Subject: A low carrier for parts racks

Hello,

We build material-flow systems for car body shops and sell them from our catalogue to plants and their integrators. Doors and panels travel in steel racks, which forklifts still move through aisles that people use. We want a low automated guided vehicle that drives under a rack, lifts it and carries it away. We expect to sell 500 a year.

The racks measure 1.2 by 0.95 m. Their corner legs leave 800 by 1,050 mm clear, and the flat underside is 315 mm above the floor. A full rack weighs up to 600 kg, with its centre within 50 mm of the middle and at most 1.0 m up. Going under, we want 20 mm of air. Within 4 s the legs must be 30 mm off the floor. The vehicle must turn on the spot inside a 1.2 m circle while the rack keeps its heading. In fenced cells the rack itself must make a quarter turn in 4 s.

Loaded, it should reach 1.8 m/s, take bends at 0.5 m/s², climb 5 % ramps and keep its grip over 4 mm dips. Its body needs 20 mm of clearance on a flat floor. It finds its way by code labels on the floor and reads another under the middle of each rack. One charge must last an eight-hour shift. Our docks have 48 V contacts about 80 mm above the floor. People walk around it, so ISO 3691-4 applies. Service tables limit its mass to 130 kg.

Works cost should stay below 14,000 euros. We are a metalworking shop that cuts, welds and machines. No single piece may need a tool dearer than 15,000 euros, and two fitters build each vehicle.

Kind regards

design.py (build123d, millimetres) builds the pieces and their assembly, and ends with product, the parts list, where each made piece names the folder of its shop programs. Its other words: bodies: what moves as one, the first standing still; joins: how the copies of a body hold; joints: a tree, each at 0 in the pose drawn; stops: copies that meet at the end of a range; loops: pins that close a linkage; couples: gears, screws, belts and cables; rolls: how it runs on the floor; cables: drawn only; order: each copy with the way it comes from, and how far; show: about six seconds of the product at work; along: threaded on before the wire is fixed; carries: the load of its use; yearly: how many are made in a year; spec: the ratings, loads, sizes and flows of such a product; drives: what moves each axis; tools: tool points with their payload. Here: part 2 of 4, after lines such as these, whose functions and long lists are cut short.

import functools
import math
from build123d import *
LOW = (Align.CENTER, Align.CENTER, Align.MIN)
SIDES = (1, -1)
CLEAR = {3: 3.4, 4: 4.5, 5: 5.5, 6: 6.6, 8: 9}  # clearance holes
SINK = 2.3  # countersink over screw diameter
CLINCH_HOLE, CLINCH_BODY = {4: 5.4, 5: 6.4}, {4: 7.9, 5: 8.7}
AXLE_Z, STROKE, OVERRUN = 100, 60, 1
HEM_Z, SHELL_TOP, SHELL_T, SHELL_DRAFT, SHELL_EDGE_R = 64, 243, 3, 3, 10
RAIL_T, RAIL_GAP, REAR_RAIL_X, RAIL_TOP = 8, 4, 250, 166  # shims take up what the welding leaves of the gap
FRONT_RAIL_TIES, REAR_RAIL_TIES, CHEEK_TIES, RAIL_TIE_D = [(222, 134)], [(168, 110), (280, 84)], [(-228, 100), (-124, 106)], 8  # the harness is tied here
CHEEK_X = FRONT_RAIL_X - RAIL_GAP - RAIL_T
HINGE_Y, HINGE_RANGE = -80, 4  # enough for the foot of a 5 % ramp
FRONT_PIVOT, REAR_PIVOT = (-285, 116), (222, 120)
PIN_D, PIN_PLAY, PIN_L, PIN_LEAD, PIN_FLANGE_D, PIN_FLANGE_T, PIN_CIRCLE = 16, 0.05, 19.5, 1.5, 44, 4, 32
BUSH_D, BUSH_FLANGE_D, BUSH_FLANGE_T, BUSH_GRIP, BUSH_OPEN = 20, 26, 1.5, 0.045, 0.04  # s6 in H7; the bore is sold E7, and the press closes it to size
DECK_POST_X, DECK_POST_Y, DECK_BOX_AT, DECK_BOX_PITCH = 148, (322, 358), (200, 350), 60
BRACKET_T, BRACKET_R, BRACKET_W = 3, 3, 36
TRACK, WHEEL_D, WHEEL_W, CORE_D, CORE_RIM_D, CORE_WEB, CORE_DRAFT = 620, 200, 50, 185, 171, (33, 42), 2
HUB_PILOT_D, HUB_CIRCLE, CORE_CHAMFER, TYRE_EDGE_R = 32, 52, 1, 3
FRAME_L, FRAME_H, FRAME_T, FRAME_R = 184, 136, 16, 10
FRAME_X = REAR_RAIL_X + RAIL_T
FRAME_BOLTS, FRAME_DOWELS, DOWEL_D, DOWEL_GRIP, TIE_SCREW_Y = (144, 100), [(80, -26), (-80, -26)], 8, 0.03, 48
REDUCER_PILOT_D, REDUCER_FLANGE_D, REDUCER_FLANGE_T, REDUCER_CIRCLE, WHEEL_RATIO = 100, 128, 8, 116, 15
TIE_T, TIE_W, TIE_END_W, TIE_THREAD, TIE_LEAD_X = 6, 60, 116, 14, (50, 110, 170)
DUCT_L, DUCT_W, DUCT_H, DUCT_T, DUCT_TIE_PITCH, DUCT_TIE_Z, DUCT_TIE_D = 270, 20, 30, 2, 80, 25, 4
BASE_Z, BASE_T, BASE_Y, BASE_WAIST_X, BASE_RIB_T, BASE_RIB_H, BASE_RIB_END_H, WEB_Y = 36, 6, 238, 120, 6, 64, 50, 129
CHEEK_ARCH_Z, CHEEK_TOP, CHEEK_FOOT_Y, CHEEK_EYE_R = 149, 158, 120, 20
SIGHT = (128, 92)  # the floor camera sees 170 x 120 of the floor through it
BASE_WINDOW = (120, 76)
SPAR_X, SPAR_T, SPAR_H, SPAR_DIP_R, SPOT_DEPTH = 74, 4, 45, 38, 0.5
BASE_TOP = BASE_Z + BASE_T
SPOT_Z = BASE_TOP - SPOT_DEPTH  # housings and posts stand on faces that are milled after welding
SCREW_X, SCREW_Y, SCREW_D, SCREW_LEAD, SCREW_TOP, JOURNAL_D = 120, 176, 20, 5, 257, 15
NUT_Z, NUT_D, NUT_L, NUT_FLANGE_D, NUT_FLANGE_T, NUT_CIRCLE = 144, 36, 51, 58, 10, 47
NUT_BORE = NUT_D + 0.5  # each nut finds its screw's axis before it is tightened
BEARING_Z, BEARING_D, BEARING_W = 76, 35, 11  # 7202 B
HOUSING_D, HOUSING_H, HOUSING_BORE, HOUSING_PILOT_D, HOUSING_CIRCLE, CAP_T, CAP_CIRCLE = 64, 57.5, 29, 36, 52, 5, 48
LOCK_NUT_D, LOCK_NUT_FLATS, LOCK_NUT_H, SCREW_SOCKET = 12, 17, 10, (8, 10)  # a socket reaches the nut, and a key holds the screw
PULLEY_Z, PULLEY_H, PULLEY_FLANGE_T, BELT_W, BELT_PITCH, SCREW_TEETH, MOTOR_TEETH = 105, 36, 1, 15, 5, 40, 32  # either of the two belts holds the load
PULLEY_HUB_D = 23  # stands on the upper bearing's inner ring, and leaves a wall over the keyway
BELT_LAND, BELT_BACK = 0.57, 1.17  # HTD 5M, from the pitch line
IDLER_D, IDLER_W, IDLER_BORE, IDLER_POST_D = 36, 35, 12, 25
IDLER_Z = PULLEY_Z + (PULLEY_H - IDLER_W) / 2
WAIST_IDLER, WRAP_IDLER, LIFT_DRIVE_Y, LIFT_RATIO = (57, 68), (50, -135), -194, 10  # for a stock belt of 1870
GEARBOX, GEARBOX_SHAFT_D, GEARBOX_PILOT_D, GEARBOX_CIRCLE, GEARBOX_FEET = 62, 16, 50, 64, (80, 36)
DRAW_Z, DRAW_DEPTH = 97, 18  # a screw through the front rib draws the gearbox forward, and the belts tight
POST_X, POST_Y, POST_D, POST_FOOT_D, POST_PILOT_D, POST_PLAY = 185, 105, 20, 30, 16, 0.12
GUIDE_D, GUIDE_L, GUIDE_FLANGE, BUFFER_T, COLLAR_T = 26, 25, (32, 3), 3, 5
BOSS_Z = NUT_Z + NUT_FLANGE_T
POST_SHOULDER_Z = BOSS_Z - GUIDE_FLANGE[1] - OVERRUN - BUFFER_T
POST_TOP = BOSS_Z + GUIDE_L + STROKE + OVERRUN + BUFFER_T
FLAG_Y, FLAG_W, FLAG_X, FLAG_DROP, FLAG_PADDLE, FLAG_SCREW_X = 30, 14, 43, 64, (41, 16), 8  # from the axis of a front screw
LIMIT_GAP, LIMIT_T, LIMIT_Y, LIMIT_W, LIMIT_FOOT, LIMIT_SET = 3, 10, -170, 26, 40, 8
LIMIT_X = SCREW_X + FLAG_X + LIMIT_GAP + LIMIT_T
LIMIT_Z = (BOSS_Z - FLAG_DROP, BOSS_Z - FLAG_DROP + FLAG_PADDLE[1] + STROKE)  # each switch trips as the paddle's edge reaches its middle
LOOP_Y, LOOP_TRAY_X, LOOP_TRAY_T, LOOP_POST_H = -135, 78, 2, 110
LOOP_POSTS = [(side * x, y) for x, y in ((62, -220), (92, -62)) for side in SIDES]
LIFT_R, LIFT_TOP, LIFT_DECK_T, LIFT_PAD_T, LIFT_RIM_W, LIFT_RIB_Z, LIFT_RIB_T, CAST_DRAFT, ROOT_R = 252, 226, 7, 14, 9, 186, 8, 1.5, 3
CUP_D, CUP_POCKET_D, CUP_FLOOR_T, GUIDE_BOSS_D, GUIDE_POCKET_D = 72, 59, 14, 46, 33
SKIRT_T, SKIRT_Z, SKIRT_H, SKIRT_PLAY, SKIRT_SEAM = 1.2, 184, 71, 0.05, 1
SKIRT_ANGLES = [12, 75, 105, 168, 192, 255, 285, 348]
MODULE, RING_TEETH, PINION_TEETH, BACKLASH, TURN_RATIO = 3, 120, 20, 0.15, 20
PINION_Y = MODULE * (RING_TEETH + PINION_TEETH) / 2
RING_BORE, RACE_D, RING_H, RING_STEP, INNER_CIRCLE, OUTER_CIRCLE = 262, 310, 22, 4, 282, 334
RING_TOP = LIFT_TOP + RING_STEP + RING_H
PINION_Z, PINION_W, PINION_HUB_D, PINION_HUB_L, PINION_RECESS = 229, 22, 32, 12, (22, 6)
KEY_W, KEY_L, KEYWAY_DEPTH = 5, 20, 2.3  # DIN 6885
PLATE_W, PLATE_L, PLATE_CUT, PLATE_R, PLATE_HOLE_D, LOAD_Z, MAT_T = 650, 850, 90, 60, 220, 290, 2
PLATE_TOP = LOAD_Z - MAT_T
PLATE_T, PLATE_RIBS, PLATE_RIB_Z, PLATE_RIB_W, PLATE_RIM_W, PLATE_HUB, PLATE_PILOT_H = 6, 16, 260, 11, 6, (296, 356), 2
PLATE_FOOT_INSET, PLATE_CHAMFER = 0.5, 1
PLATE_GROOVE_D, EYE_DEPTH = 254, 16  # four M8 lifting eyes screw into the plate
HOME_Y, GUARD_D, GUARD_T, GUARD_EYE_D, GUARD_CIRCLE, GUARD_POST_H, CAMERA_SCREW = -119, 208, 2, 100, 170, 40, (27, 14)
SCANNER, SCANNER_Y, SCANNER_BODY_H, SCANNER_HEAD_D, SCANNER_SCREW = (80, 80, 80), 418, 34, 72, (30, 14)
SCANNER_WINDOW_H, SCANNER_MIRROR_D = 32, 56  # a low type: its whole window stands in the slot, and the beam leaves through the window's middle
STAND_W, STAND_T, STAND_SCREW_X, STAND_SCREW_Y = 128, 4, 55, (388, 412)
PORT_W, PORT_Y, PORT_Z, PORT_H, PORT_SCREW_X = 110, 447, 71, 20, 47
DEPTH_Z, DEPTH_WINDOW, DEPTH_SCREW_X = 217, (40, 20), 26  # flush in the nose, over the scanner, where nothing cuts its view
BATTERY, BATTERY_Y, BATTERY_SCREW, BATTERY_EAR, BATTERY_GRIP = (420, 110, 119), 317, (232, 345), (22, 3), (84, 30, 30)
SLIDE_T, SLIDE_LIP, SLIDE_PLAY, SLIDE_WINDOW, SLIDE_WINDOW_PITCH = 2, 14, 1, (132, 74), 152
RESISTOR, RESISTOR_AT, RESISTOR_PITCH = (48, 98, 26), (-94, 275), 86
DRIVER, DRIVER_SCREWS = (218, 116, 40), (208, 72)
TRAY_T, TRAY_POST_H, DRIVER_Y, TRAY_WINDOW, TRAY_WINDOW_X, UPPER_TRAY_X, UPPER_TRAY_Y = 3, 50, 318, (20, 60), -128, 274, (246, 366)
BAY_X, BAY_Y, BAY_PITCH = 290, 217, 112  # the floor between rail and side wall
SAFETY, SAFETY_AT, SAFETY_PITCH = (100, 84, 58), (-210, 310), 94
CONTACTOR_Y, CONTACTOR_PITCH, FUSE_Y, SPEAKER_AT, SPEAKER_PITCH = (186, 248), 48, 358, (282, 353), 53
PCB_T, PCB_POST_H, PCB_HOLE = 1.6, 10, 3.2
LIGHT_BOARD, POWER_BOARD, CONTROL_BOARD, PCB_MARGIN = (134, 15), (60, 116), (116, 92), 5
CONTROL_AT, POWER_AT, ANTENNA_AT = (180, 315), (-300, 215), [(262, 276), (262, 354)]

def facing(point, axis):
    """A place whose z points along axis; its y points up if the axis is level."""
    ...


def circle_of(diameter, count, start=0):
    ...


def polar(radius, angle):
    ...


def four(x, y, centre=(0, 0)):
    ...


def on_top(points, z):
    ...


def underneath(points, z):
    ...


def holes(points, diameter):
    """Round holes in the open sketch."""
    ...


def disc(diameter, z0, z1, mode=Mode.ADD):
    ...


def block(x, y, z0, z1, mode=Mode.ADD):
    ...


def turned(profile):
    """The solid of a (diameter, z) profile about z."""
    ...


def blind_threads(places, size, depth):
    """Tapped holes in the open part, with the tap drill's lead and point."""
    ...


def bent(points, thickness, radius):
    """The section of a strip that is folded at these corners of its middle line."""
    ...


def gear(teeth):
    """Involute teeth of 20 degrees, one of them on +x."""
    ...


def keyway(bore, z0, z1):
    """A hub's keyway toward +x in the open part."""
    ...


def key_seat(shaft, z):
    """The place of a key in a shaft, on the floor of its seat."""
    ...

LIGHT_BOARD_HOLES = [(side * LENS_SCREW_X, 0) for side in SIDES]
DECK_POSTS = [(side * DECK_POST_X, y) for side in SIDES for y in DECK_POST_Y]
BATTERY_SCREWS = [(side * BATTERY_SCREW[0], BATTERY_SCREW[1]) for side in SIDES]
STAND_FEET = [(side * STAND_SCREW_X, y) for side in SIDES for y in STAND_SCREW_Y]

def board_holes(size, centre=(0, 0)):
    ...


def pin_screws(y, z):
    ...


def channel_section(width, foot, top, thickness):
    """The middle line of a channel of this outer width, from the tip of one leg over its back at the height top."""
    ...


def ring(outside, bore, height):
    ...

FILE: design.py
TIE_SCREWS = four(FRAME_X + FRAME_T / 2, TIE_SCREW_Y)
CAMERA_SCREWS = four(*CAMERA_SCREW)  # each camera takes one diagonal


def make_axle_bridge():
    """Props the two wheel frames apart and carries the two code cameras back to back."""
    end, neck = FRAME_X + FRAME_T + 2, FRAME_X - 70
    half = [(neck, -TIE_W / 2), (end - 30, -TIE_END_W / 2), (end, -TIE_END_W / 2), (end, TIE_END_W / 2), (end - 30, TIE_END_W / 2), (neck, TIE_W / 2)]
    with BuildPart() as part:
        with BuildSketch() as outline:
            Polygon(*half, *[(-x, -y) for x, y in half], align=None)
            fillet(outline.vertices(), 8)
            holes(TIE_SCREWS, CLEAR[6])
            holes(CAMERA_SCREWS, 4)
            holes([point for x in TIE_LEAD_X for point in four(x, TIE_W / 2 - 10)], 6)  # the leads of encoders and cameras are tied under it
        extrude(amount=TIE_T)
    return part.part


DUCT_SCREWS = [(side * TIE_SCREW_Y, (DUCT_W - FRAME_T) / 2) for side in SIDES]
DUCT_TIES = [facing((k * DUCT_TIE_PITCH / 2, DUCT_W / 2, DUCT_TIE_Z), (0, 1, 0)) for k in (-3, -1, 1, 3)]


def make_cable_duct():
    """A channel on each end of the axle bridge: its walls keep the harness from the tyre and the lift skirt, and ties through them hold it down."""
    with BuildPart() as part:
        block(DUCT_L, DUCT_W, 0, DUCT_H)
        block(DUCT_L, DUCT_W - 2 * DUCT_T, DUCT_T, DUCT_H, Mode.SUBTRACT)
        with Locations(*DUCT_SCREWS):
            Hole(CLEAR[6] / 2)
        with Locations(*DUCT_TIES):
            Hole(DUCT_TIE_D / 2)
    return part.part


def core_body(outside, z0, z1, web):
    """The wheel's rim and web, with their draft and fillets."""
    slope = math.tan(math.radians(CORE_DRAFT))
    with BuildPart() as part:
        with BuildSketch(Plane.XZ) as section:
            inside = [(CORE_RIM_D / 2 + (z1 - WHEEL_W) * slope, z1), (CORE_RIM_D / 2 - (WHEEL_W - CORE_WEB[1]) * slope, CORE_WEB[1]), (0, CORE_WEB[1]),
                      (0, web), (CORE_RIM_D / 2 - web * slope, web), (CORE_RIM_D / 2 - z0 * slope, z0)]
            Polygon(*outside, *inside, align=None)
            fillet([v for v in section.vertices() if 0 < v.X < CORE_RIM_D / 2 and z0 < v.Y < z1], 5)
        revolve(axis=Axis.Z)
    return part.part


CORE_SEAT_D, CORE_SEAT = 76, 1.5  # the web is faced on both sides, where flange and screws bear


def make_wheel_core():
    with BuildPart() as part:
        add(core_body([(CORE_D / 2, 0), (CORE_D / 2, WHEEL_W)], 0, WHEEL_W, CORE_WEB[0] - CORE_SEAT))
        for z, way in ((CORE_WEB[0], -1), (CORE_WEB[1] - CORE_SEAT, 1)):
            add(turned([(0, z), (CORE_SEAT_D, z), (CORE_SEAT_D + 2 * CORE_SEAT, z + way * CORE_SEAT), (0, z + way * CORE_SEAT)]), mode=Mode.SUBTRACT)
        Hole(HUB_PILOT_D / 2)
        for diameter, size in ((HUB_PILOT_D, 0.5), (CORE_RIM_D, CORE_CHAMFER)):
            chamfer(part.edges().filter_by(GeomType.CIRCLE).filter_by(lambda e: math.isclose(e.radius, diameter / 2)), size)
        with Locations(*circle_of(HUB_CIRCLE, 6)):
            Hole(CLEAR[8] / 2)
    return part.part


def make_tyre():
    with BuildPart() as part:
        disc(WHEEL_D, 0, WHEEL_W)
        fillet(part.edges().filter_by(GeomType.CIRCLE), TYRE_EDGE_R)
        Hole(CORE_D / 2)
    return part.part


# The wheel gearmotor lies along z; its flange seats on z = 0 and its output faces +z.
OUTPUT_Z = TRACK / 2 - WHEEL_W / 2 + CORE_WEB[0] - FRAME_X - FRAME_T
WHEEL_STACK = (-60, -155, -193, -217)  # ends of reducer, motor, brake and encoder


def servo_section(size, round_d):
    with BuildSketch() as section:
        Rectangle(size, size)
        Circle(round_d / 2, mode=Mode.INTERSECT)
    return section.sketch


def servo_housing(size, front, back):
    """A servo's frame with its stator bore, ribs and the outlet of its lead."""
    with BuildPart() as part:
        with BuildSketch(Plane.XY.offset(back)):
            add(servo_section(size, 1.22 * size))
        extrude(amount=front - back)
        with BuildSketch(Plane.XY.offset(back + 14)):
            with PolarLocations(size / 2, 4), GridLocations(0, size / 8, 1, 4):
                Rectangle(3, 3)
        extrude(amount=front - back - 28, mode=Mode.SUBTRACT)
        with Locations((0, size / 2, 0)):
            block(16, 16, back + 2, back + 22)
        disc(size / 4, back, front, Mode.SUBTRACT)
        disc(0.56 * size, back + 14, front - 14, Mode.SUBTRACT)
    return part.part


def servo_rotor(size, front, back, tail, sun):
    with BuildPart() as part:
        disc(size / 4 - 0.05, back, front)
        disc(0.56 * size - 1, back + 14.1, front - 14.1)
        disc(10, tail + 6, back)
        disc(14, front, sun)
    return part.part


def servo_brake(size, front, back):
    with BuildPart() as part:
        disc(size - 4, back, front)
        chamfer(part.edges().sort_by(Axis.Z)[0], 2)
        disc(11, back, front, Mode.SUBTRACT)
    return part.part


def servo_encoder(size, front, back):
    with BuildPart() as part:
        disc(0.75 * size, back, front)
        fillet(part.edges().sort_by(Axis.Z)[0], 4)
        with Locations((0, 0.375 * size, 0)):
            block(12, 14, back + 5, front - 3)
        disc(11, back + 5, front, Mode.SUBTRACT)
    return part.part


def make_wheel_reducer():
    with BuildPart() as part:
        with BuildSketch(Plane.XY.offset(WHEEL_STACK[0])):
            add(servo_section(80, 97))
        extrude(amount=-FRAME_T - WHEEL_STACK[0])
        add(turned([(0, -FRAME_T), (REDUCER_PILOT_D - 2, -FRAME_T), (REDUCER_PILOT_D - 0.04, 1 - FRAME_T), (REDUCER_PILOT_D - 0.04, 0), (REDUCER_FLANGE_D, 0),
                    (REDUCER_FLANGE_D, REDUCER_FLANGE_T), (94, REDUCER_FLANGE_T), (94, OUTPUT_Z - 8), (90, OUTPUT_Z - 6), (0, OUTPUT_Z - 6)]))
        disc(70, -30, OUTPUT_Z, Mode.SUBTRACT)
        disc(78, 0, 20, Mode.SUBTRACT)  # output bearings
        Hole(7.5)
        with Locations(*circle_of(REDUCER_CIRCLE, 6)):
            Hole(CLEAR[6] / 2)
    return part.part


def make_wheel_reducer_output():
    with BuildPart() as part:
        disc(69.95, -29, OUTPUT_Z)
        disc(77.9, 0.05, 19.95)
        disc(HUB_PILOT_D - 0.03, OUTPUT_Z, OUTPUT_Z + 6)
        disc(15, -29, -10, Mode.SUBTRACT)  # the sun gear runs here
        with Locations(*on_top(circle_of(HUB_CIRCLE, 6), OUTPUT_Z)):
            Hole(4, 16)
    return part.part


def make_wheel_motor():
    return servo_housing(80, *WHEEL_STACK[:2])


def make_wheel_rotor():
    return servo_rotor(80, *WHEEL_STACK[:2], WHEEL_STACK[3], -12)


def make_wheel_brake():
    return servo_brake(80, *WHEEL_STACK[1:3])


def make_wheel_encoder():
    return servo_encoder(80, *WHEEL_STACK[2:])


# ---------------------------------------------------------------- lift
SCREW_POINTS = four(SCREW_X, SCREW_Y)
POST_POINTS = four(POST_X, POST_Y)
IDLER_POINTS = four(*WAIST_IDLER) + [(side * WRAP_IDLER[0], WRAP_IDLER[1]) for side in SIDES]
HOUSING_SCREWS = [(x + u, y + v) for x, y in SCREW_POINTS for u, v in circle_of(HOUSING_CIRCLE, 4)]
GEARBOX_SCREWS = four(GEARBOX_FEET[0] / 2, GEARBOX_FEET[1] / 2, (0, LIFT_DRIVE_Y))
LIMIT_FEET = [(LIMIT_X + x, LIMIT_Y) for x in (16, 32)]
BASE_TAPS = {6: GEARBOX_SCREWS + LOOP_POSTS, 5: LIMIT_FEET}
BASE_SPOTS = {HOUSING_D + 2: SCREW_POINTS, POST_FOOT_D + 2: POST_POINTS}


def make_lift_base():
    wide, waist, narrow = CHEEK_X + RAIL_T, BASE_WAIST_X, POST_X + 27
    half = [(waist, 46), (narrow, 52), (narrow, POST_Y), (wide, WEB_Y + 11), (wide, BASE_Y + 6)]
    side = [(x, -y) for x, y in half[::-1]] + half
    with BuildPart() as part:
        with BuildSketch() as outline:
            Polygon(*side, *[(-x, -y) for x, y in side], align=None)
            fillet([v for v in outline.vertices() if abs(v.X) > waist + 1], 5)
            fillet(outline.vertices().filter_by_position(Axis.X, -waist - 1, waist + 1), 25)
            RectangleRounded(*SIGHT, 10, mode=Mode.SUBTRACT)
            with Locations((0, (WEB_Y + BASE_Y) / 2)):
                RectangleRounded(*BASE_WINDOW, 20, mode=Mode.SUBTRACT)
            holes(SCREW_POINTS, HOUSING_PILOT_D)
            holes(POST_POINTS, POST_PILOT_D)
            holes(HOUSING_SCREWS, CLEAR[6])
            holes(IDLER_POINTS, CLEAR[8])
            for size, points in BASE_TAPS.items():
                holes(points, size)
        extrude(amount=BASE_T)
        for diameter, points in BASE_SPOTS.items():
            with Locations(*points):
                disc(diameter, BASE_T - SPOT_DEPTH, BASE_T, Mode.SUBTRACT)
    return part.part


def make_base_rib():
    """Spans from cheek to cheek, and carries the screws' load to them."""
    half = [(CHEEK_X, 0), (CHEEK_X, BASE_RIB_END_H), (SCREW_X, BASE_RIB_H)]
    with BuildPart() as part:
        with BuildSketch():
            Polygon(*half, *[(-x, y) for x, y in half[::-1]], align=None)
            with Locations((0, BASE_RIB_H / 2 - 4)):
                SlotOverall(110, 28, mode=Mode.SUBTRACT)
            holes([(0, DRAW_Z - BASE_TOP)], CLEAR[6])
        extrude(amount=BASE_RIB_T)
    return part.part


def make_base_spar():
    """Runs from rib to rib, under a wheel motor's encoder; with the webs it keeps screws and posts upright under load."""
    with BuildPart() as part:
        with BuildSketch() as outline:
            Rectangle(2 * (BASE_Y - BASE_RIB_T), SPAR_H, align=(Align.CENTER, Align.MIN))
            holes([(0, AXLE_Z - BASE_TOP)], 2 * SPAR_DIP_R)
            fillet(outline.vertices().group_by(Axis.Y)[-1].filter_by_position(Axis.X, -SPAR_DIP_R, SPAR_DIP_R), 8)
        extrude(amount=SPAR_T)
    return part.part


def make_base_web():
    """Ties a spar to a cheek, between screw and guide post; the spars stand one web apart, and a fifth ties them at the rear."""
    with BuildPart() as part:
        with BuildSketch():
            Rectangle(CHEEK_X - SPAR_X - SPAR_T, SPAR_H, align=(Align.CENTER, Align.MIN))
        extrude(amount=SPAR_T)
    return part.part


CHEEK_TAPS, CHEEK_SEATS = {5: pin_screws(*REAR_PIVOT)}, {BUSH_D: [FRONT_PIVOT], PIN_D: [REAR_PIVOT]}


def make_base_cheek():
    """Carries the base from pin to pin, and arches over the hinge and a wheel motor."""
    rib_top, (eye_y, eye_z), end = BASE_TOP + BASE_RIB_END_H, FRONT_PIVOT, REAR_PIVOT[0] + PIN_FLANGE_D / 2
    arch = [(-CHEEK_FOOT_Y, BASE_TOP), (HINGE_Y - 32, AXLE_Z + 22), (HINGE_Y - 6, CHEEK_ARCH_Z), (50, CHEEK_ARCH_Z), (CHEEK_FOOT_Y, BASE_TOP)]
    top = [(end, REAR_PIVOT[1] + PIN_FLANGE_D / 2 + 2), (60, CHEEK_TOP), (-CHEEK_FOOT_Y, CHEEK_TOP)]
    eye = [(eye_y - CHEEK_EYE_R, eye_z + CHEEK_EYE_R), (eye_y - CHEEK_EYE_R, eye_z - CHEEK_EYE_R), (eye_y + 5, eye_z - CHEEK_EYE_R), (-BASE_Y, rib_top - 20)]
    with BuildPart() as part:
        with BuildSketch() as outline:
            Polygon((-BASE_Y, BASE_TOP), *arch, (end, BASE_TOP), *top, *eye, align=None)
            fillet([v for v in outline.vertices() if v.Y > rib_top], 15)
            holes([(-175, 100), (166, 96)], 60)
            holes([(110, 120)], 36)
            holes(CHEEK_TIES, RAIL_TIE_D)
            for size, points in [*CHEEK_TAPS.items(), *CHEEK_SEATS.items()]:
                holes(points, size)
        extrude(amount=RAIL_T)
    return part.part


SEAT_Z = BEARING_Z - SPOT_Z
HOUSING_OUTSIDE = [(HOUSING_PILOT_D - 1, -4), (HOUSING_PILOT_D - 0.04, -3.5), (HOUSING_PILOT_D - 0.04, 0), (HOUSING_D - 1, 0), (HOUSING_D, 0.5), (HOUSING_D, HOUSING_H - 0.5),
                   (HOUSING_D - 1, HOUSING_H)]
HOUSING_INSIDE = [(BEARING_D + 1, HOUSING_H), (BEARING_D, HOUSING_H - 0.5), (BEARING_D, SEAT_Z), (HOUSING_BORE, SEAT_Z), (HOUSING_BORE, -4)]


def make_bearing_housing():
    with BuildPart() as part:
        add(turned(HOUSING_OUTSIDE + HOUSING_INSIDE))
        blind_threads(underneath(circle_of(HOUSING_CIRCLE, 4), 0), 6, 12)
        blind_threads(on_top(circle_of(CAP_CIRCLE, 4, 45), HOUSING_H), 5, 12)
    return part.part


CAP_SPIGOT = HOUSING_H - SEAT_Z - 2 * BEARING_W - 0.1
CAP_OUTSIDE = [(BEARING_D - 0.1, -CAP_SPIGOT), (BEARING_D - 0.1, 0), (HOUSING_D, 0), (HOUSING_D, CAP_T - 0.5), (HOUSING_D - 1, CAP_T)]


def make_bearing_cap():
    with BuildPart() as part:
        add(turned(CAP_OUTSIDE + [(HOUSING_BORE, CAP_T), (HOUSING_BORE, -CAP_SPIGOT)]))
        with Locations(*on_top(circle_of(CAP_CIRCLE, 4, 45), CAP_T)):
            CounterSinkHole(CLEAR[5] / 2, SINK * 5 / 2, counter_sink_angle=90)
    return part.part


def make_bearing_outer():
    return turned([(28, 0), (BEARING_D, 0), (BEARING_D, BEARING_W), (28, BEARING_W), (28, 8), (25.05, 8), (25.05, 3), (28, 3)])


def make_bearing_inner():
    return turned([(JOURNAL_D, 0), (22, 0), (22, 3), (25, 3), (25, 8), (22, 8), (22, BEARING_W), (JOURNAL_D, BEARING_W)])


KEY_Z = PULLEY_Z + PULLEY_H / 2


def make_key():
    with BuildPart() as part:
        with BuildSketch():
            SlotOverall(KEY_L, KEY_W)
        extrude(amount=KEY_W)
    return part.part


def make_ball_screw():
    shoulder, step, end = PULLEY_Z + PULLEY_H, BEARING_Z + 2, BEARING_Z - LOCK_NUT_H - 2
    with BuildPart() as part:
        add(turned([(0, end), (LOCK_NUT_D - 1, end), (LOCK_NUT_D, end + 0.5), (LOCK_NUT_D, step), (JOURNAL_D - 1, step), (JOURNAL_D, step + 0.5), (JOURNAL_D, shoulder),
                    (SCREW_D, shoulder), (SCREW_D, SCREW_TOP - 1), (SCREW_D - 2, SCREW_TOP), (0, SCREW_TOP)]))
        add(key_seat(JOURNAL_D, KEY_Z) * make_key(), mode=Mode.SUBTRACT)
        with BuildSketch(Plane.XY.offset(SCREW_TOP)):
            RegularPolygon(SCREW_SOCKET[0] / 2, 6, major_radius=False)
        extrude(amount=-SCREW_SOCKET[1], mode=Mode.SUBTRACT)
    return part.part


NUT_SCREWS = circle_of(NUT_CIRCLE, 4, 45)


def make_ball_nut():
    with BuildPart() as part:
        with BuildSketch():
            Circle(NUT_FLANGE_D / 2)
            Rectangle(NUT_FLANGE_D, 44, mode=Mode.INTERSECT)
            holes(NUT_SCREWS, 6)
        extrude(amount=NUT_FLANGE_T)
        disc(NUT_D - 0.03, NUT_FLANGE_T, NUT_L)
        chamfer(part.edges().sort_by(Axis.Z)[-1], 0.8)
        Hole(SCREW_D / 2 + 0.05)
        disc(28, NUT_L - 1, NUT_L, Mode.SUBTRACT)  # wiper
    return part.part


def make_lock_nut():
    with BuildPart() as part:
        with BuildSketch():
            RegularPolygon(LOCK_NUT_FLATS / 2, 6, major_radius=False)
        extrude(amount=LOCK_NUT_H - 2)
        disc(21, LOCK_NUT_H - 2, LOCK_NUT_H)
        Hole(LOCK_NUT_D / 2)
    return part.part


BELT_STEP = (PULLEY_H - PULLEY_FLANGE_T) / 2


def pitch_radius(teeth):
    return teeth * BELT_PITCH / (2 * math.pi)


def pulley(teeth, bore, hub):
    tip = pitch_radius(teeth) - BELT_LAND
    with BuildPart() as part:
        with BuildSketch():
            Circle(tip)
            with PolarLocations(tip - 0.6, teeth):
                Circle(1.55, mode=Mode.SUBTRACT)
        extrude(amount=PULLEY_H)
        for k in range(3):
            disc(2 * round(tip + 3.5), k * BELT_STEP, k * BELT_STEP + PULLEY_FLANGE_T)
        if hub:
            disc(PULLEY_HUB_D, -hub, 0)
        Hole(bore / 2)
        keyway(bore, -hub, PULLEY_H)
    return part.part


def make_screw_pulley():
    return pulley(SCREW_TEETH, JOURNAL_D, PULLEY_Z - BEARING_Z - 2 * BEARING_W)


def make_motor_pulley():
    return pulley(MOTOR_TEETH, GEARBOX_SHAFT_D, 0)


def belt_wheels():
    """Centre and pitch radius of each wheel along the belt; an idler on its back counts negative."""
    screw, idler = pitch_radius(SCREW_TEETH), -IDLER_D / 2 - BELT_BACK
    right = [(WRAP_IDLER, idler), ((SCREW_X, -SCREW_Y), screw), ((WAIST_IDLER[0], -WAIST_IDLER[1]), idler), (WAIST_IDLER, idler), ((SCREW_X, SCREW_Y), screw)]
    return [(Vector(0, LIFT_DRIVE_Y), pitch_radius(MOTOR_TEETH)), *[(Vector(c), r) for c, r in right], *[(Vector(-x, y), r) for (x, y), r in right[::-1]]]


def belt_line(out, toothed=False):
    """The closed line that lies so far outside the belt's pitch line."""
    wheels, runs, edges = belt_wheels(), [], []
    for (a, ra), (b, rb) in zip(wheels, wheels[1:] + wheels[:1]):
        along = (b - a).normalized().rotate(Axis.Z, math.degrees(math.asin((ra - rb) / (b - a).length)))
        normal = along.rotate(Axis.Z, -90)
        runs.append((a + normal * (ra + out), b + normal * (rb + out), along, normal))
    for (start, end, along, normal), following in zip(runs, runs[1:] + runs[:1]):
        count = int(((end - start).length - 24) / BELT_PITCH) if toothed else 0
        middles = [(start + end) / 2 + along * BELT_PITCH * (k - (count - 1) / 2) for k in range(count)]
        points = [start, *[m + along * u - normal * h for m in middles for u, h in ((-1.6, 0), (-0.8, 2), (0.8, 2), (1.6, 0))], end]
        edges += [Edge.make_line(p, q) for p, q in zip(points, points[1:])] + [Edge.make_tangent_arc(end, along, following[0])]
    return Wire(edges)


def make_lift_belt():
    with BuildPart() as part:
        extrude(Face(belt_line(BELT_BACK), [belt_line(-BELT_LAND, True)]), amount=BELT_W, dir=(0, 0, 1))
    return part.part


IDLER_POST_H = IDLER_Z - BASE_TOP
IDLER_POST_TOP = IDLER_POST_H + IDLER_W - 0.5
IDLER_POST_PROFILE = [(0, 0), (IDLER_POST_D - 1, 0), (IDLER_POST_D, 0.5), (IDLER_POST_D, IDLER_POST_H - 6), (17, IDLER_POST_H - 2), (17, IDLER_POST_H),
                      (IDLER_BORE - 0.02, IDLER_POST_H), (IDLER_BORE - 0.02, IDLER_POST_TOP - 0.5), (IDLER_BORE - 1, IDLER_POST_TOP), (0, IDLER_POST_TOP)]


def make_idler_post():
    with BuildPart() as part:
        add(turned(IDLER_POST_PROFILE))
        blind_threads(underneath([(0, 0)], 0), 8, 16)
        blind_threads(on_top([(0, 0)], IDLER_POST_TOP), 6, 12)
    return part.part


def make_idler_sleeve():
    return turned([(IDLER_BORE, 0), (19, 0), (19, 4), (24, 4), (24, IDLER_W - 4), (19, IDLER_W - 4), (19, IDLER_W), (IDLER_BORE, IDLER_W)])


def make_idler_roller():
    return turned([(19.05, 0.5), (IDLER_D, 0.5), (IDLER_D, IDLER_W - 0.5), (19.05, IDLER_W - 0.5), (19.05, IDLER_W - 3.95), (24.05, IDLER_W - 3.95), (24.05, 3.95), (19.05, 3.95)])


POST_STEP, POST_H, POST_PILOT_L = POST_SHOULDER_Z - SPOT_Z, POST_TOP - SPOT_Z, BASE_T - SPOT_DEPTH - 0.5
POST_PROFILE = [(0, -POST_PILOT_L), (POST_PILOT_D - 1, -POST_PILOT_L), (POST_PILOT_D - 0.02, 0.5 - POST_PILOT_L), (POST_PILOT_D - 0.02, 0), (POST_FOOT_D, 0), (POST_FOOT_D, POST_STEP),
                (POST_D - POST_PLAY, POST_STEP), (POST_D - POST_PLAY, POST_H - 1.5), (POST_D - 1.5, POST_H), (0, POST_H)]


def make_guide_post():
    with BuildPart() as part:
        add(turned(POST_PROFILE))
        blind_threads(underneath([(0, 0)], -POST_PILOT_L), 8, 18)
        blind_threads(on_top([(0, 0)], POST_H), 6, 14)
    return part.part


def make_guide_bush():
    with BuildPart() as part:
        disc(GUIDE_D + BUSH_GRIP, 0, GUIDE_L)
        disc(GUIDE_FLANGE[0], -GUIDE_FLANGE[1], 0)
        Hole((POST_D + BUSH_OPEN) / 2)
    return part.part


def make_buffer_ring():
    return ring(POST_FOOT_D, POST_D, BUFFER_T)


def make_stop_collar():
    return ring(POST_FOOT_D, CLEAR[6], COLLAR_T)


def make_loop_tray():
    """Keeps the lift frame's cable loops off the belts."""
    (_, y0), (x1, y1) = LOOP_POSTS[::2]
    half = [(LOOP_TRAY_X, y0 - 13), (LOOP_TRAY_X, y1 - 35), (x1 + 9, y1 - 12), (x1 + 9, y1 + 9)]
    with BuildPart() as part:
        with BuildSketch() as outline:
            Polygon(*half, *[(-x, y) for x, y in half[::-1]], align=None)
            fillet(outline.vertices(), 8)
            holes(LOOP_POSTS, CLEAR[6])
            holes([(side * x, LIFT_DRIVE_Y) for side in SIDES for x in (28, 52, 68)], 6)  # cable ties
            holes(GEARBOX_SCREWS, 13)  # a key reaches the screws that hold the gearbox
        extrude(amount=LOOP_TRAY_T)
    return part.part


LIMIT_H = LIMIT_Z[1] + 12 - BASE_TOP
LIMIT_SCREWS = [(side * 6, z - BASE_TOP) for z in LIMIT_Z for side in SIDES]
LIMIT_SECTION = [(LIMIT_FOOT, BRACKET_T / 2), (BRACKET_T / 2, BRACKET_T / 2), (BRACKET_T / 2, LIMIT_H)]


def make_limit_bracket():
    with BuildPart() as part:
        with BuildSketch(Plane.XZ):
            add(bent(LIMIT_SECTION, BRACKET_T, BRACKET_R))
        extrude(amount=LIMIT_W / 2, both=True)
        with Locations(*[(x - LIMIT_X, 0) for x, _ in LIMIT_FEET]):
            Hole(CLEAR[5] / 2)
        with BuildSketch(Plane.YZ), Locations(*LIMIT_SCREWS):
            SlotCenterToCenter(LIMIT_SET, CLEAR[3], rotation=90)  # each switch is set here
        extrude(amount=BRACKET_T, mode=Mode.SUBTRACT)
    return part.part


FLAG_SECTION = [(-2 * FLAG_SCREW_X, -BRACKET_T / 2), (FLAG_X - BRACKET_T / 2, -BRACKET_T / 2), (FLAG_X - BRACKET_T / 2, -FLAG_DROP)]
FLAG = Pos(SCREW_X, FLAG_Y - SCREW_Y, BOSS_Z)
FLAG_SCREWS = [FLAG * place for place in underneath([(side * FLAG_SCREW_X, 0) for side in SIDES], 0)]


def make_limit_flag():
    """Hangs under the lift frame; its steel paddle passes the two inductive switches, and its stalk stays beside them."""
    with BuildPart() as part:
        with BuildSketch(Plane.XZ):
            add(bent(FLAG_SECTION, BRACKET_T, BRACKET_R))
        extrude(amount=FLAG_W / 2, both=True)
        with Locations((FLAG_X, FLAG_W / 2, -FLAG_DROP)):
            Box(BRACKET_T, *FLAG_PADDLE, align=(Align.MAX, Align.MAX, Align.MIN))
        with GridLocations(2 * FLAG_SCREW_X, 0, 2, 1):
            Hole(CLEAR[4] / 2, BRACKET_T)
    return part.part


def block_switch(length, width):
    """The middle of its two screws and of its sensing face lies 11 from one end."""
    with BuildPart() as part:
        with Locations((length / 2 - 11, 0)):
            block(length, width, 0, LIMIT_T)
        fillet(part.edges().filter_by(Axis.Z), 2)
        with Locations(*underneath([(side * 6, 0) for side in SIDES], 0)):
            Hole(1.5, 7)
    return part.part


def make_lowered_switch():
    return block_switch(40, 26)


def make_limit_switch():
    return block_switch(22, 16)

# A right-angle gearmotor's output rises from z = 0; its 400 W servo lies toward -y.
SERVO = Plane((0, -GEARBOX / 2, -GEARBOX / 2), x_dir=(0, 0, 1), z_dir=(0, 1, 0)).location
SERVO_STACK = (0, -72, -104, -125)  # flange, and the ends of motor, brake and encoder
LIFT_SHAFT = (PULLEY_Z - BASE_TOP - GEARBOX, PULLEY_H - 0.5)  # shoulder and length
DRAW_HOLE = (0, GEARBOX / 2, DRAW_Z - BASE_TOP - GEARBOX)
TURN_FACE_Z = LIFT_TOP - LIFT_PAD_T
TURN_SHAFT = (PINION_Z - PINION_HUB_L - TURN_FACE_Z, PINION_HUB_L + PINION_W - PINION_RECESS[1] - 0.5)


def gearbox_case():
    with BuildPart() as part:
        block(GEARBOX, GEARBOX, -GEARBOX, 0)
        fillet(part.edges().filter_by(Axis.Z).group_by(Axis.Y)[-1], 6)
        disc(22, -GEARBOX + 6, 0, Mode.SUBTRACT)
        disc(40, -GEARBOX + 12, -12, Mode.SUBTRACT)  # ring gear
        with Locations(SERVO):
            Hole(7.5, GEARBOX / 2)
    return part.part


def make_lift_gearbox():
    with BuildPart() as part:
        add(gearbox_case())
        with BuildSketch(Plane.XY.offset(-GEARBOX)):
            RectangleRounded(GEARBOX_FEET[0] + 16, GEARBOX - 4, 6)
            with Locations(*four(GEARBOX_FEET[0] / 2, GEARBOX_FEET[1] / 2)):
                SlotCenterToCenter(10, CLEAR[6], rotation=90, mode=Mode.SUBTRACT)  # the belts are tightened here
        extrude(amount=6)
        with Locations(facing(DRAW_HOLE, (0, 1, 0))):
            Hole(3, DRAW_DEPTH)
    return part.part


def make_turn_gearbox():
    with BuildPart() as part:
        add(gearbox_case())
        add(ring(GEARBOX_PILOT_D - 0.03, 22, 3))
        with Locations(*circle_of(GEARBOX_CIRCLE, 4, 45)):
            Hole(2.5, 12)
    return part.part


def gearbox_shaft(shoulder, length):
    with BuildPart() as part:
        disc(21.95, -GEARBOX + 6.5, shoulder)
        disc(39, -GEARBOX + 12.1, -12.1)
        disc(GEARBOX_SHAFT_D - 0.01, shoulder, shoulder + length)
        chamfer(part.edges().sort_by(Axis.Z)[-1], 0.5)
        disc(6, shoulder + length - 14, shoulder + length, Mode.SUBTRACT)
        add(key_seat(GEARBOX_SHAFT_D, shoulder + length / 2) * make_key(), mode=Mode.SUBTRACT)
    return part.part


def make_lift_gearbox_shaft():
    return gearbox_shaft(*LIFT_SHAFT)


def make_turn_gearbox_shaft():
    return gearbox_shaft(*TURN_SHAFT)


def make_small_motor():
    return servo_housing(60, *SERVO_STACK[:2])


def make_small_rotor():
    return servo_rotor(60, *SERVO_STACK[:2], SERVO_STACK[3], 11.2)


def make_small_brake():
    return servo_brake(60, *SERVO_STACK[1:3])


def make_small_encoder():
    return servo_encoder(60, *SERVO_STACK[2:])


RING_SCREWS, RING_DOWELS = circle_of(INNER_CIRCLE, 12, 15), circle_of(INNER_CIRCLE, 2)
TURN_SCREWS = [(x, PINION_Y + y) for x, y in circle_of(GEARBOX_CIRCLE, 4, 45)]
GUARD_POSTS = circle_of(GUARD_CIRCLE, 4, 45)
SKIRT_SCREW_Z = LIFT_TOP - LIFT_PAD_T / 2
SKIRT_PLACES = [facing((*polar(LIFT_R, a), SKIRT_SCREW_Z), (*polar(1, a), 0)) for a in SKIRT_ANGLES]
CUP_FLOOR_Z, GUIDE_FLOOR_Z, SEAT_STOCK = BOSS_Z + CUP_FLOOR_T, BOSS_Z + GUIDE_L, 2
FRAME_BOSSES = [(SCREW_POINTS, CUP_D, CUP_POCKET_D, CUP_FLOOR_Z), (POST_POINTS, GUIDE_BOSS_D, GUIDE_POCKET_D, GUIDE_FLOOR_Z)]
HOME_D, EYE_PAD_D, EYE_D, TURN_SINK = 12, 84, 70, (10, 6)  # the rack camera looks up through the eye


def hanging(sketch, z0, z1):
    """A rib or boss with this outline at z0, which widens by the draft up to z1."""
    with BuildPart() as part:
        extrude(Plane.XY.offset(z0) * sketch, amount=z1 - z0, dir=(0, 0, 1), taper=-CAST_DRAFT)
    return part.part


def drafted(diameter, z0, z1, way=1):
    """A cone of this diameter at z0 that widens upward by the draft, or narrows if way is -1."""
    return turned([(0, z0), (diameter, z0), (diameter + 2 * way * (z1 - z0) * math.tan(math.radians(CAST_DRAFT)), z1), (0, z1)])


def rooted(width, z0, deck):
    """Half the section of a rib or boss that hangs from the deck, with its draft and a fillet at its root."""
    root = width / 2 + (deck - z0) * math.tan(math.radians(CAST_DRAFT))
    with BuildSketch(Plane.XZ, mode=Mode.PRIVATE) as section:
        with BuildLine():
            Polyline((root, deck - ROOT_R), (width / 2, z0), (0, z0), (0, deck + 1), (root + ROOT_R, deck + 1), (root + ROOT_R, deck + 0.2))
            RadiusArc((root, deck - ROOT_R), (root + ROOT_R, deck + 0.2), ROOT_R + 0.5)
        make_face()
    return section.sketch


def lift_frame_casting(stock):
    """The frame as cast, with stock on the faces that are milled: a deck with a rim, two long and four short ribs and eight hollow bosses."""
    top, deck, pad = LIFT_TOP + stock, LIFT_TOP - LIFT_DECK_T, LIFT_TOP - LIFT_PAD_T
    rib = rooted(LIFT_RIB_T, LIFT_RIB_Z, deck)
    rib += mirror(rib, Plane.YZ)
    with BuildSketch(mode=Mode.PRIVATE) as seat:
        RectangleRounded(GEARBOX + 8, GEARBOX + 4, 6)
    with BuildSketch(mode=Mode.PRIVATE) as windows:
        with GridLocations(2 * 196, 0, 2, 1):
            RectangleRounded(60, 120, 20)
        with Locations((0, -192)):
            RectangleRounded(116, 52, 20)
        with GridLocations(0, 2 * 72, 1, 2):
            RectangleRounded(70, 44, 20)
    with BuildPart() as part:
        add(drafted(2 * LIFT_R + 1.6 * stock, pad, top) if stock else turned([(0, pad), (2 * LIFT_R, pad), (2 * LIFT_R, top), (0, top)]))
        for outer, inner in ((2 * (LIFT_R - LIFT_RIM_W), INNER_CIRCLE + 18), (INNER_CIRCLE - 18, EYE_PAD_D)):
            with BuildSketch(Plane.XZ) as groove:
                lean_in = (deck - pad) * math.tan(math.radians(2 * CAST_DRAFT))
                Polygon((inner / 2, pad), (outer / 2, pad), (outer / 2 - lean_in, deck), (inner / 2 + lean_in, deck), align=None)
                fillet(groove.vertices().group_by(Axis.Y)[-1], 4)
            revolve(axis=Axis.Z, mode=Mode.SUBTRACT)
        with Locations((0, PINION_Y)):
            add(hanging(seat.sketch, pad - SEAT_STOCK, deck + 1))
            add(drafted(GEARBOX_PILOT_D - 5, pad - SEAT_STOCK, top, -1), mode=Mode.SUBTRACT)
        with GridLocations(2 * SCREW_X, 0, 2, 1):
            add(extrude(rib, SCREW_Y, both=True, mode=Mode.PRIVATE))
        with Locations(*four((POST_X + SCREW_X) / 2, POST_Y)):
            add(extrude(rib, (POST_X - SCREW_X) / 2, both=True, mode=Mode.PRIVATE), rotation=(0, 0, 90))
        for points, outside, pocket, floor_z in FRAME_BOSSES:
            with Locations(*points):
                add(revolve(rooted(outside, BOSS_Z - stock, deck), Axis.Z, mode=Mode.PRIVATE))
                add(drafted(pocket, floor_z + stock, top), mode=Mode.SUBTRACT)
        if not stock:
            disc(2 * LIFT_R, BOSS_Z, top, Mode.INTERSECT)
        extrude(Plane.XY.offset(top) * windows.sketch, amount=top - pad, dir=(0, 0, -1), taper=-CAST_DRAFT, mode=Mode.SUBTRACT)
    return part.part


def make_lift_frame():
    with BuildPart() as part:
        add(lift_frame_casting(0))
        with Locations((0, PINION_Y)):
            block(GEARBOX + 12, GEARBOX + 8, TURN_FACE_Z - SEAT_STOCK, TURN_FACE_Z, Mode.SUBTRACT)
        for points, diameter in ((SCREW_POINTS, NUT_BORE), (POST_POINTS, GUIDE_D), ([(0, PINION_Y)], GEARBOX_PILOT_D), ([(0, 0)], EYE_D)):
            with Locations(*on_top(points, LIFT_TOP)):
                Hole(diameter / 2)
        with Locations(*SCREW_POINTS), Locations(*on_top(NUT_SCREWS, CUP_FLOOR_Z)):
            Hole(CLEAR[6] / 2, CUP_FLOOR_T)
        with Locations(*on_top(TURN_SCREWS, LIFT_TOP)):
            CounterBoreHole(CLEAR[5] / 2, TURN_SINK[0] / 2, TURN_SINK[1], LIFT_PAD_T)
        for points, diameter in ((RING_SCREWS, 6), (RING_DOWELS, 6 - DOWEL_GRIP), (GUARD_POSTS, 4), ([(0, HOME_Y)], HOME_D + 0.5)):
            with Locations(*on_top(points, LIFT_TOP)):
                Hole(diameter / 2, LIFT_PAD_T + 1)
        blind_threads(SKIRT_PLACES + FLAG_SCREWS, 4, 8)
    return part.part


def make_lift_skirt():
    inside = LIFT_R + SKIRT_PLAY
    with BuildPart() as part:
        with BuildSketch(Plane.YZ):
            with Locations((inside, SKIRT_Z)):
                Rectangle(SKIRT_T, SKIRT_H, align=(Align.MIN, Align.MIN))
        revolve(axis=Axis.Z)
        with Locations((0, inside, 0)):
            block(SKIRT_SEAM, 4 * SKIRT_T, SKIRT_Z, SKIRT_Z + SKIRT_H, Mode.SUBTRACT)
        with Locations(*SKIRT_PLACES):
            Cylinder(CLEAR[5] / 2, 4 * SKIRT_T, mode=Mode.SUBTRACT)
    return part.part


# ---------------------------------------------------------------- turntable
PLATE_SCREWS, PLATE_SINK, LIFTING_EYES = circle_of(OUTER_CIRCLE, 8, 22.5), (15, 9), circle_of(2 * LIFT_R, 4, 45)
PLATE_SPREAD = (PLATE_TOP - PLATE_RIB_Z) * math.tan(math.radians(CAST_DRAFT))  # of its rim and opening, by the draft


def make_slewing_ring_inner():
    with BuildPart() as part:
        add(turned([(RING_BORE, 0), (RACE_D - 2, 0), (RACE_D - 2, 9), (RACE_D + 6, 13), (RACE_D - 2, 17), (RACE_D - 2, RING_H), (RING_BORE, RING_H)]))
        with Locations(*on_top(RING_SCREWS, RING_H)):
            CounterBoreHole(CLEAR[6] / 2, 5.5, 7)
        with BuildSketch():  # one dowel locates, the other clocks in a slot
            with Locations(RING_DOWELS[0]):
                Circle(3.01)
            with Locations(RING_DOWELS[1]):
                SlotCenterToCenter(1.5, 6.02)
        extrude(amount=RING_H, mode=Mode.SUBTRACT)
    return part.part


def make_slewing_ring_gear():
    with BuildPart() as part:
        extrude(gear(RING_TEETH), amount=RING_H, dir=(0, 0, 1))
        add(turned([(0, 0), (RACE_D, 0), (RACE_D, 9.95 - RING_STEP), (RACE_D + 6.1, 13 - RING_STEP), (RACE_D, 16.05 - RING_STEP), (RACE_D, RING_H), (0, RING_H)]), mode=Mode.SUBTRACT)
        with Locations(*PLATE_SCREWS):
            Hole(4)
    return part.part


def make_pinion():
    with BuildPart() as part:
        extrude(gear(PINION_TEETH), amount=PINION_W, dir=(0, 0, 1))
        disc(PINION_HUB_D, -PINION_HUB_L, 0)
        with Locations((0, 0, PINION_W)):
            CounterBoreHole(GEARBOX_SHAFT_D / 2, PINION_RECESS[0] / 2, PINION_RECESS[1])
        keyway(GEARBOX_SHAFT_D, -PINION_HUB_L, PINION_W)
    return part.part


def plate_outline(inset):
    with BuildSketch() as outline:
        Rectangle(PLATE_W - 2 * inset, PLATE_L - 2 * inset)
        chamfer(outline.vertices(), PLATE_CUT - inset * (2 - math.sqrt(2)))
        fillet(outline.vertices(), PLATE_R - inset)
    return outline.sketch


def top_plate_casting(stock):
    """The plate as cast, with stock on its top and its hub; pockets leave a rim, a grooved hub, a ring and the ribs."""
    deck, top = PLATE_TOP - PLATE_T, PLATE_TOP + stock
    with BuildSketch(mode=Mode.PRIVATE) as pockets:
        add(plate_outline(PLATE_RIM_W + 1))
        Circle(PLATE_HUB[1] / 2 + 2, mode=Mode.SUBTRACT)
        add(Circle(LIFT_R + PLATE_RIM_W / 2, mode=Mode.PRIVATE) - Circle(LIFT_R - PLATE_RIM_W / 2, mode=Mode.PRIVATE), mode=Mode.SUBTRACT)  # shuts the gap over the skirt
        with PolarLocations(0, PLATE_RIBS // 2, 0, 180):
            Rectangle(2 * PLATE_L, PLATE_RIB_W, mode=Mode.SUBTRACT)
    rounded = [Face(face.outer_wire().offset_2d(-8, Kind.INTERSECTION).offset_2d(8)) for face in pockets.sketch.faces()]
    with BuildPart() as part:
        add(hanging(plate_outline(PLATE_FOOT_INSET), PLATE_RIB_Z, top))
        for outline in rounded:
            with BuildPart(mode=Mode.SUBTRACT) as pocket:
                extrude(Plane.XY.offset(PLATE_RIB_Z) * outline, amount=deck - PLATE_RIB_Z, dir=(0, 0, 1), taper=2 * CAST_DRAFT)
                fillet(pocket.edges().group_by(Axis.Z)[-1], 4)
        foot = RING_TOP - PLATE_PILOT_H - SEAT_STOCK
        add(drafted(PLATE_HUB[1], foot, PLATE_RIB_Z + 1))
        add(drafted(PLATE_HUB[0], foot, PLATE_RIB_Z, -1), mode=Mode.SUBTRACT)
        add(drafted(PLATE_HOLE_D, PLATE_RIB_Z, top, -1), mode=Mode.SUBTRACT)
        with BuildSketch(Plane.XZ) as groove:
            lean_in = (deck - PLATE_RIB_Z) * math.tan(math.radians(2 * CAST_DRAFT))
            inner, outer = PLATE_GROOVE_D / 2, PLATE_HUB[0] / 2 - 1
            Polygon((inner, PLATE_RIB_Z), (outer, PLATE_RIB_Z), (outer - lean_in, deck), (inner + lean_in, deck), align=None)
            fillet(groove.vertices().group_by(Axis.Y)[-1], 4)
        revolve(axis=Axis.Z, mode=Mode.SUBTRACT)
    return part.part


def make_top_plate():
    with BuildPart() as part:
        add(top_plate_casting(0))
        chamfer(part.edges().group_by(Axis.Z)[-1].sort_by_distance((0, 0))[0], PLATE_CHAMFER)
        with BuildPart(mode=Mode.INTERSECT):  # the chamfer round the outline
            with BuildSketch(Plane.XY.offset(LIFT_TOP)):
                add(plate_outline(PLATE_FOOT_INSET - PLATE_SPREAD - PLATE_CHAMFER))
            extrude(amount=PLATE_TOP - LIFT_TOP)
            chamfer(edges().group_by(Axis.Z)[-1], 2 * PLATE_CHAMFER)
        low = RING_TOP - PLATE_PILOT_H
        add(turned([(0, low), (RACE_D - 0.1, low), (RACE_D - 0.1, RING_TOP), (PLATE_HUB[1] + 4, RING_TOP), (PLATE_HUB[1] + 4, 0), (0, 0)]), mode=Mode.SUBTRACT)
        with Locations(*on_top(PLATE_SCREWS, PLATE_TOP)):
            CounterBoreHole(CLEAR[8] / 2, PLATE_SINK[0] / 2, PLATE_SINK[1])
        blind_threads(underneath([(0, HOME_Y)], PLATE_RIB_Z), 6, 10)
        blind_threads(on_top(LIFTING_EYES, PLATE_TOP), 8, EYE_DEPTH)
    return part.part


def make_friction_mat():
    with BuildPart() as part:
        with BuildSketch():
            add(plate_outline(4))
            Circle(PLATE_HOLE_D / 2 + 4, mode=Mode.SUBTRACT)
            holes(PLATE_SCREWS, PLATE_SINK[0] + 2)
            holes(LIFTING_EYES, 24)
        extrude(amount=MAT_T)
    return part.part


def make_camera_guard():
    with BuildPart() as part:
        with BuildSketch():
            Circle(GUARD_D / 2)
            holes([(0, 0)], GUARD_EYE_D)
            holes(GUARD_POSTS, CLEAR[4])
        extrude(amount=GUARD_T)
    return part.part


def make_camera_window():
    with BuildPart() as part:
        disc(GUARD_EYE_D + 14, -3, 0)
    return part.part


HOME_ENDS = (-16, PLATE_RIB_Z - LIFT_TOP - 5)


def make_home_switch():
    with BuildPart() as part:
        disc(HOME_D, *HOME_ENDS)
        chamfer(part.edges().filter_by(GeomType.CIRCLE), 0.5)
    return part.part


# ---------------------------------------------------------------- electrics
SCANNER_SCREWS, PORT_SCREWS = four(*SCANNER_SCREW), [(side * PORT_SCREW_X, PORT_Y) for side in SIDES]
DRIVER_FEET = four(DRIVER_SCREWS[0] / 2, DRIVER_SCREWS[1] / 2, (0, DRIVER_Y))
SAFETY_FEET = [(SAFETY_AT[0], SAFETY_AT[1] + side * SAFETY_PITCH / 2) for side in SIDES]
UPPER_TRAY_TAPS = {3: board_holes(CONTROL_BOARD, CONTROL_AT)}
TRAY_TIES = [(side * x, UPPER_TRAY_Y[0] + 7) for side in SIDES for x in range(20, UPPER_TRAY_X, 48)]


def make_scanner_stand():
    """A plate on the deck; at the tail the charging port hangs under its overhang."""
    with BuildPart() as part:
        with BuildSketch():
            RectangleRounded(STAND_W, SCANNER[1], 6)
            holes([(x, y - SCANNER_Y) for x, y in STAND_FEET + PORT_SCREWS], CLEAR[4])
        extrude(amount=STAND_T)
        with Locations(*underneath(SCANNER_SCREWS, 0)):
            CounterSinkHole(CLEAR[4] / 2, SINK * 4 / 2, counter_sink_angle=90)
    return part.part


def tray(half_w, ends, openings, windows=()):
    with BuildPart() as part:
        with BuildSketch():
            with Locations((0, sum(ends) / 2)):
                RectangleRounded(2 * half_w, ends[1] - ends[0], 8)
            holes(DECK_POSTS, CLEAR[5])
            for diameter, points in openings.items():
                holes(points, diameter)
            for x in windows:  # for the leads from driver to driver
                with Locations((x, DRIVER_Y)):
                    RectangleRounded(*TRAY_WINDOW, 6, mode=Mode.SUBTRACT)
        extrude(amount=TRAY_T)
    return part.part


def make_lower_tray():
    return tray(DECK_POST_X + 11, [DRIVER_Y + side * DRIVER[1] / 2 for side in (-1, 1)], {CLINCH_HOLE[4]: DRIVER_FEET})


def make_upper_tray():
    return tray(UPPER_TRAY_X, UPPER_TRAY_Y, {CLINCH_HOLE[4]: DRIVER_FEET + SAFETY_FEET, CLEAR[8]: ANTENNA_AT, 5: TRAY_TIES, **UPPER_TRAY_TAPS}, [TRAY_WINDOW_X])


SLIDE_SECTION = channel_section(BATTERY[1] + 2 * (SLIDE_PLAY + SLIDE_T), SLIDE_LIP, 0, SLIDE_T)
SLIDE_HOLES = [(x, y - BATTERY_Y) for x, y in BATTERY_SCREWS]


def make_battery_slide():
    """A shallow channel across the rear rails, welded on the deck."""
    with BuildPart() as part:
        with BuildSketch(Plane.YZ):
            add(bent(SLIDE_SECTION, SLIDE_T, SLIDE_T))
        extrude(amount=FRAME_X, both=True)
        with BuildSketch():
            with GridLocations(SLIDE_WINDOW_PITCH, 0, 3, 1):
                RectangleRounded(*SLIDE_WINDOW, 10)
            with Locations(*SLIDE_HOLES):
                Circle(CLEAR[6] / 2)
        extrude(amount=SLIDE_T, mode=Mode.SUBTRACT)
    return part.part


def board(size, points):
    with BuildPart() as part:
        with BuildSketch():
            RectangleRounded(*size, 2)
            holes(points, PCB_HOLE)
        extrude(amount=PCB_T)
    return part.part


def make_light_board():
    return board(LIGHT_BOARD, LIGHT_BOARD_HOLES)


def make_power_board():
    return board(POWER_BOARD, board_holes(POWER_BOARD))


def make_control_board():
    return board(CONTROL_BOARD, board_holes(CONTROL_BOARD))


def foot_plate(size, points, screw, thickness=2):
    """The mounting flange of a bought unit, in the open part."""
    with BuildSketch() as outline:
        RectangleRounded(*size, 3)
        holes(points, CLEAR[screw])
    extrude(outline.sketch, amount=thickness)


def fins(count, pitch, length, z0, z1):
    with GridLocations(pitch, 0, count, 1):
        block(pitch / 2, length, z0, z1, Mode.SUBTRACT)


def make_battery():
    """Slides out toward -x by its grip, past the scanner, once its plugs are pulled and its two ears unscrewed."""
    length, width, height = BATTERY
    grip_w, grip_h, grip_depth = BATTERY_GRIP
    with BuildPart() as part:
        block(length, width, 0, height)
        fillet(part.edges().filter_by(Axis.X), 5)
        with Locations((0, SLIDE_HOLES[0][1])):
            block(2 * BATTERY_SCREW[0] + BATTERY_EAR[0], BATTERY_EAR[0], 0, BATTERY_EAR[1])
        with Locations(*SLIDE_HOLES):
            Hole(CLEAR[5] / 2)
        with Locations(((grip_depth - length) / 2, 0)):  # a recessed grip, with room for the fingers behind its lip
            block(grip_depth, grip_w, height - 2 * grip_h, height - grip_h, Mode.SUBTRACT)
            with Locations((4, 0)):
                block(grip_depth - 8, grip_w, height - grip_h, height - 8, Mode.SUBTRACT)
        with Locations(facing((length / 2, 0, height - 41), (1, 0, 0))), GridLocations(25, 40, 4, 2):  # keyed plugs
            Box(20, 20, 8, align=LOW)
    return part.part


def make_brake_resistor():
    width, length, height = RESISTOR
    with BuildPart() as part:
        foot_plate((width, length), [(0, side * RESISTOR_PITCH / 2) for side in SIDES], 4)
        block(width, RESISTOR_PITCH - 12, 0, height)
        fins(6, 8, length, height - 5, height)
    return part.part


def make_driver():
    length, width, height = DRIVER
    with BuildPart() as part:
        foot_plate((length, width), four(DRIVER_SCREWS[0] / 2, DRIVER_SCREWS[1] / 2), 4, 4)
        block(length - 22, width, 0, height)
        fins(16, 10, width, height - 5, height)
        with Locations(*[(side * (length / 2 - 7), y) for side in SIDES for y in (-24, -8, 8, 24)]):  # keyed plugs
            block(8, 14, 8, 35)
    return part.part


def make_computer():
    with BuildPart() as part:
        foot_plate((40, BAY_PITCH + 12), [(0, side * BAY_PITCH / 2) for side in SIDES], 4)
        block(40, BAY_PITCH - 12, 0, 96)
        with Locations(*[(side * 20, 0, z) for side in SIDES for z in range(14, 90, 8)]):
            Box(6, BAY_PITCH, 4, mode=Mode.SUBTRACT)
        with GridLocations(0, 22, 1, 4):  # sockets
            block(16, 15, 96, 101)
    return part.part


def make_safety_controller():
    width, depth, height = SAFETY
    with BuildPart() as part:
        foot_plate((width, SAFETY_PITCH + 10), [(0, side * SAFETY_PITCH / 2) for side in SIDES], 4, 4)
        block(width, depth, 0, height)
        for z in (17, 37):  # plug-in terminals
            with GridLocations(54, 0, 2, 1):
                block(40, depth + 12, z, z + 14)
    return part.part


def make_contactor():
    with BuildPart() as part:
        foot_plate((20, CONTACTOR_PITCH + 12), [(0, side * CONTACTOR_PITCH / 2) for side in SIDES], 4)
        disc(38, 0, 54)
        block(30, 2, 54, 62)
        with GridLocations(0, 18, 1, 2):
            disc(9, 54, 62)
    return part.part


def make_main_fuse():
    with BuildPart() as part:
        foot_plate((DECK_BOX_PITCH + 12, 24), [(side * DECK_BOX_PITCH / 2, 0) for side in SIDES], 4)
        block(DECK_BOX_PITCH - 12, 24, 0, 20)
        with GridLocations(32, 0, 2, 1):
            disc(10, 20, 28)
    return part.part


def make_converter():
    with BuildPart() as part:
        foot_plate((DECK_BOX_PITCH + 12, 44), [(side * DECK_BOX_PITCH / 2, 0) for side in SIDES], 4)
        block(DECK_BOX_PITCH - 12, 44, 0, 30)
        fins(7, 7, 44, 25, 30)
    return part.part


def make_speaker():
    with BuildPart() as part:
        foot_plate((66, 66), four(SPEAKER_PITCH / 2, SPEAKER_PITCH / 2), 3)
        add(turned([(0, 2), (60, 2), (36, 19), (45, 19), (45, 33), (0, 33)]))
        add(turned([(0, 0), (56, 0), (18, 12), (0, 9)]), mode=Mode.SUBTRACT)
    return part.part


def make_antenna():
    return turned([(0, -10), (8, -10), (8, 0), (18, 0), (18, 8), (12, 14), (9, 68), (0, 70)])


SCANNER_CAP_Z = SCANNER_BODY_H + SCANNER_WINDOW_H


def make_scanner():
    """A base, the mirror's turret, and a cap over the window."""
    with BuildPart() as part:
        block(*SCANNER[:2], 0, SCANNER_BODY_H)
        fillet(part.edges().filter_by(Axis.Z), 6)
        disc(SCANNER_MIRROR_D, SCANNER_BODY_H, SCANNER_CAP_Z)
        disc(SCANNER_HEAD_D, SCANNER_CAP_Z, SCANNER[2])
        fillet(part.edges().sort_by(Axis.Z)[-1], 5)
        with Locations(*underneath(SCANNER_SCREWS, 0)):
            Hole(2, 8)
    return part.part


def make_scanner_window():
    with BuildPart() as part:
        disc(SCANNER_HEAD_D, SCANNER_BODY_H, SCANNER_CAP_Z)
        Hole(SCANNER_HEAD_D / 2 - 2)
    return part.part


def make_depth_camera():
    with BuildPart() as part:
        block(2 * DEPTH_SCREW_X + 10, 26, -18, 0)
        fillet(part.edges().filter_by(Axis.Z), 5)
        with BuildSketch():
            RectangleRounded(*DEPTH_WINDOW, 3)
        extrude(amount=SHELL_T)
        with GridLocations(2 * DEPTH_SCREW_X, 0, 2, 1):
            Hole(1.5, 7)
        with GridLocations(12, 0, 3, 1):
            disc(8, SHELL_T - 0.5, SHELL_T, Mode.SUBTRACT)
    return part.part
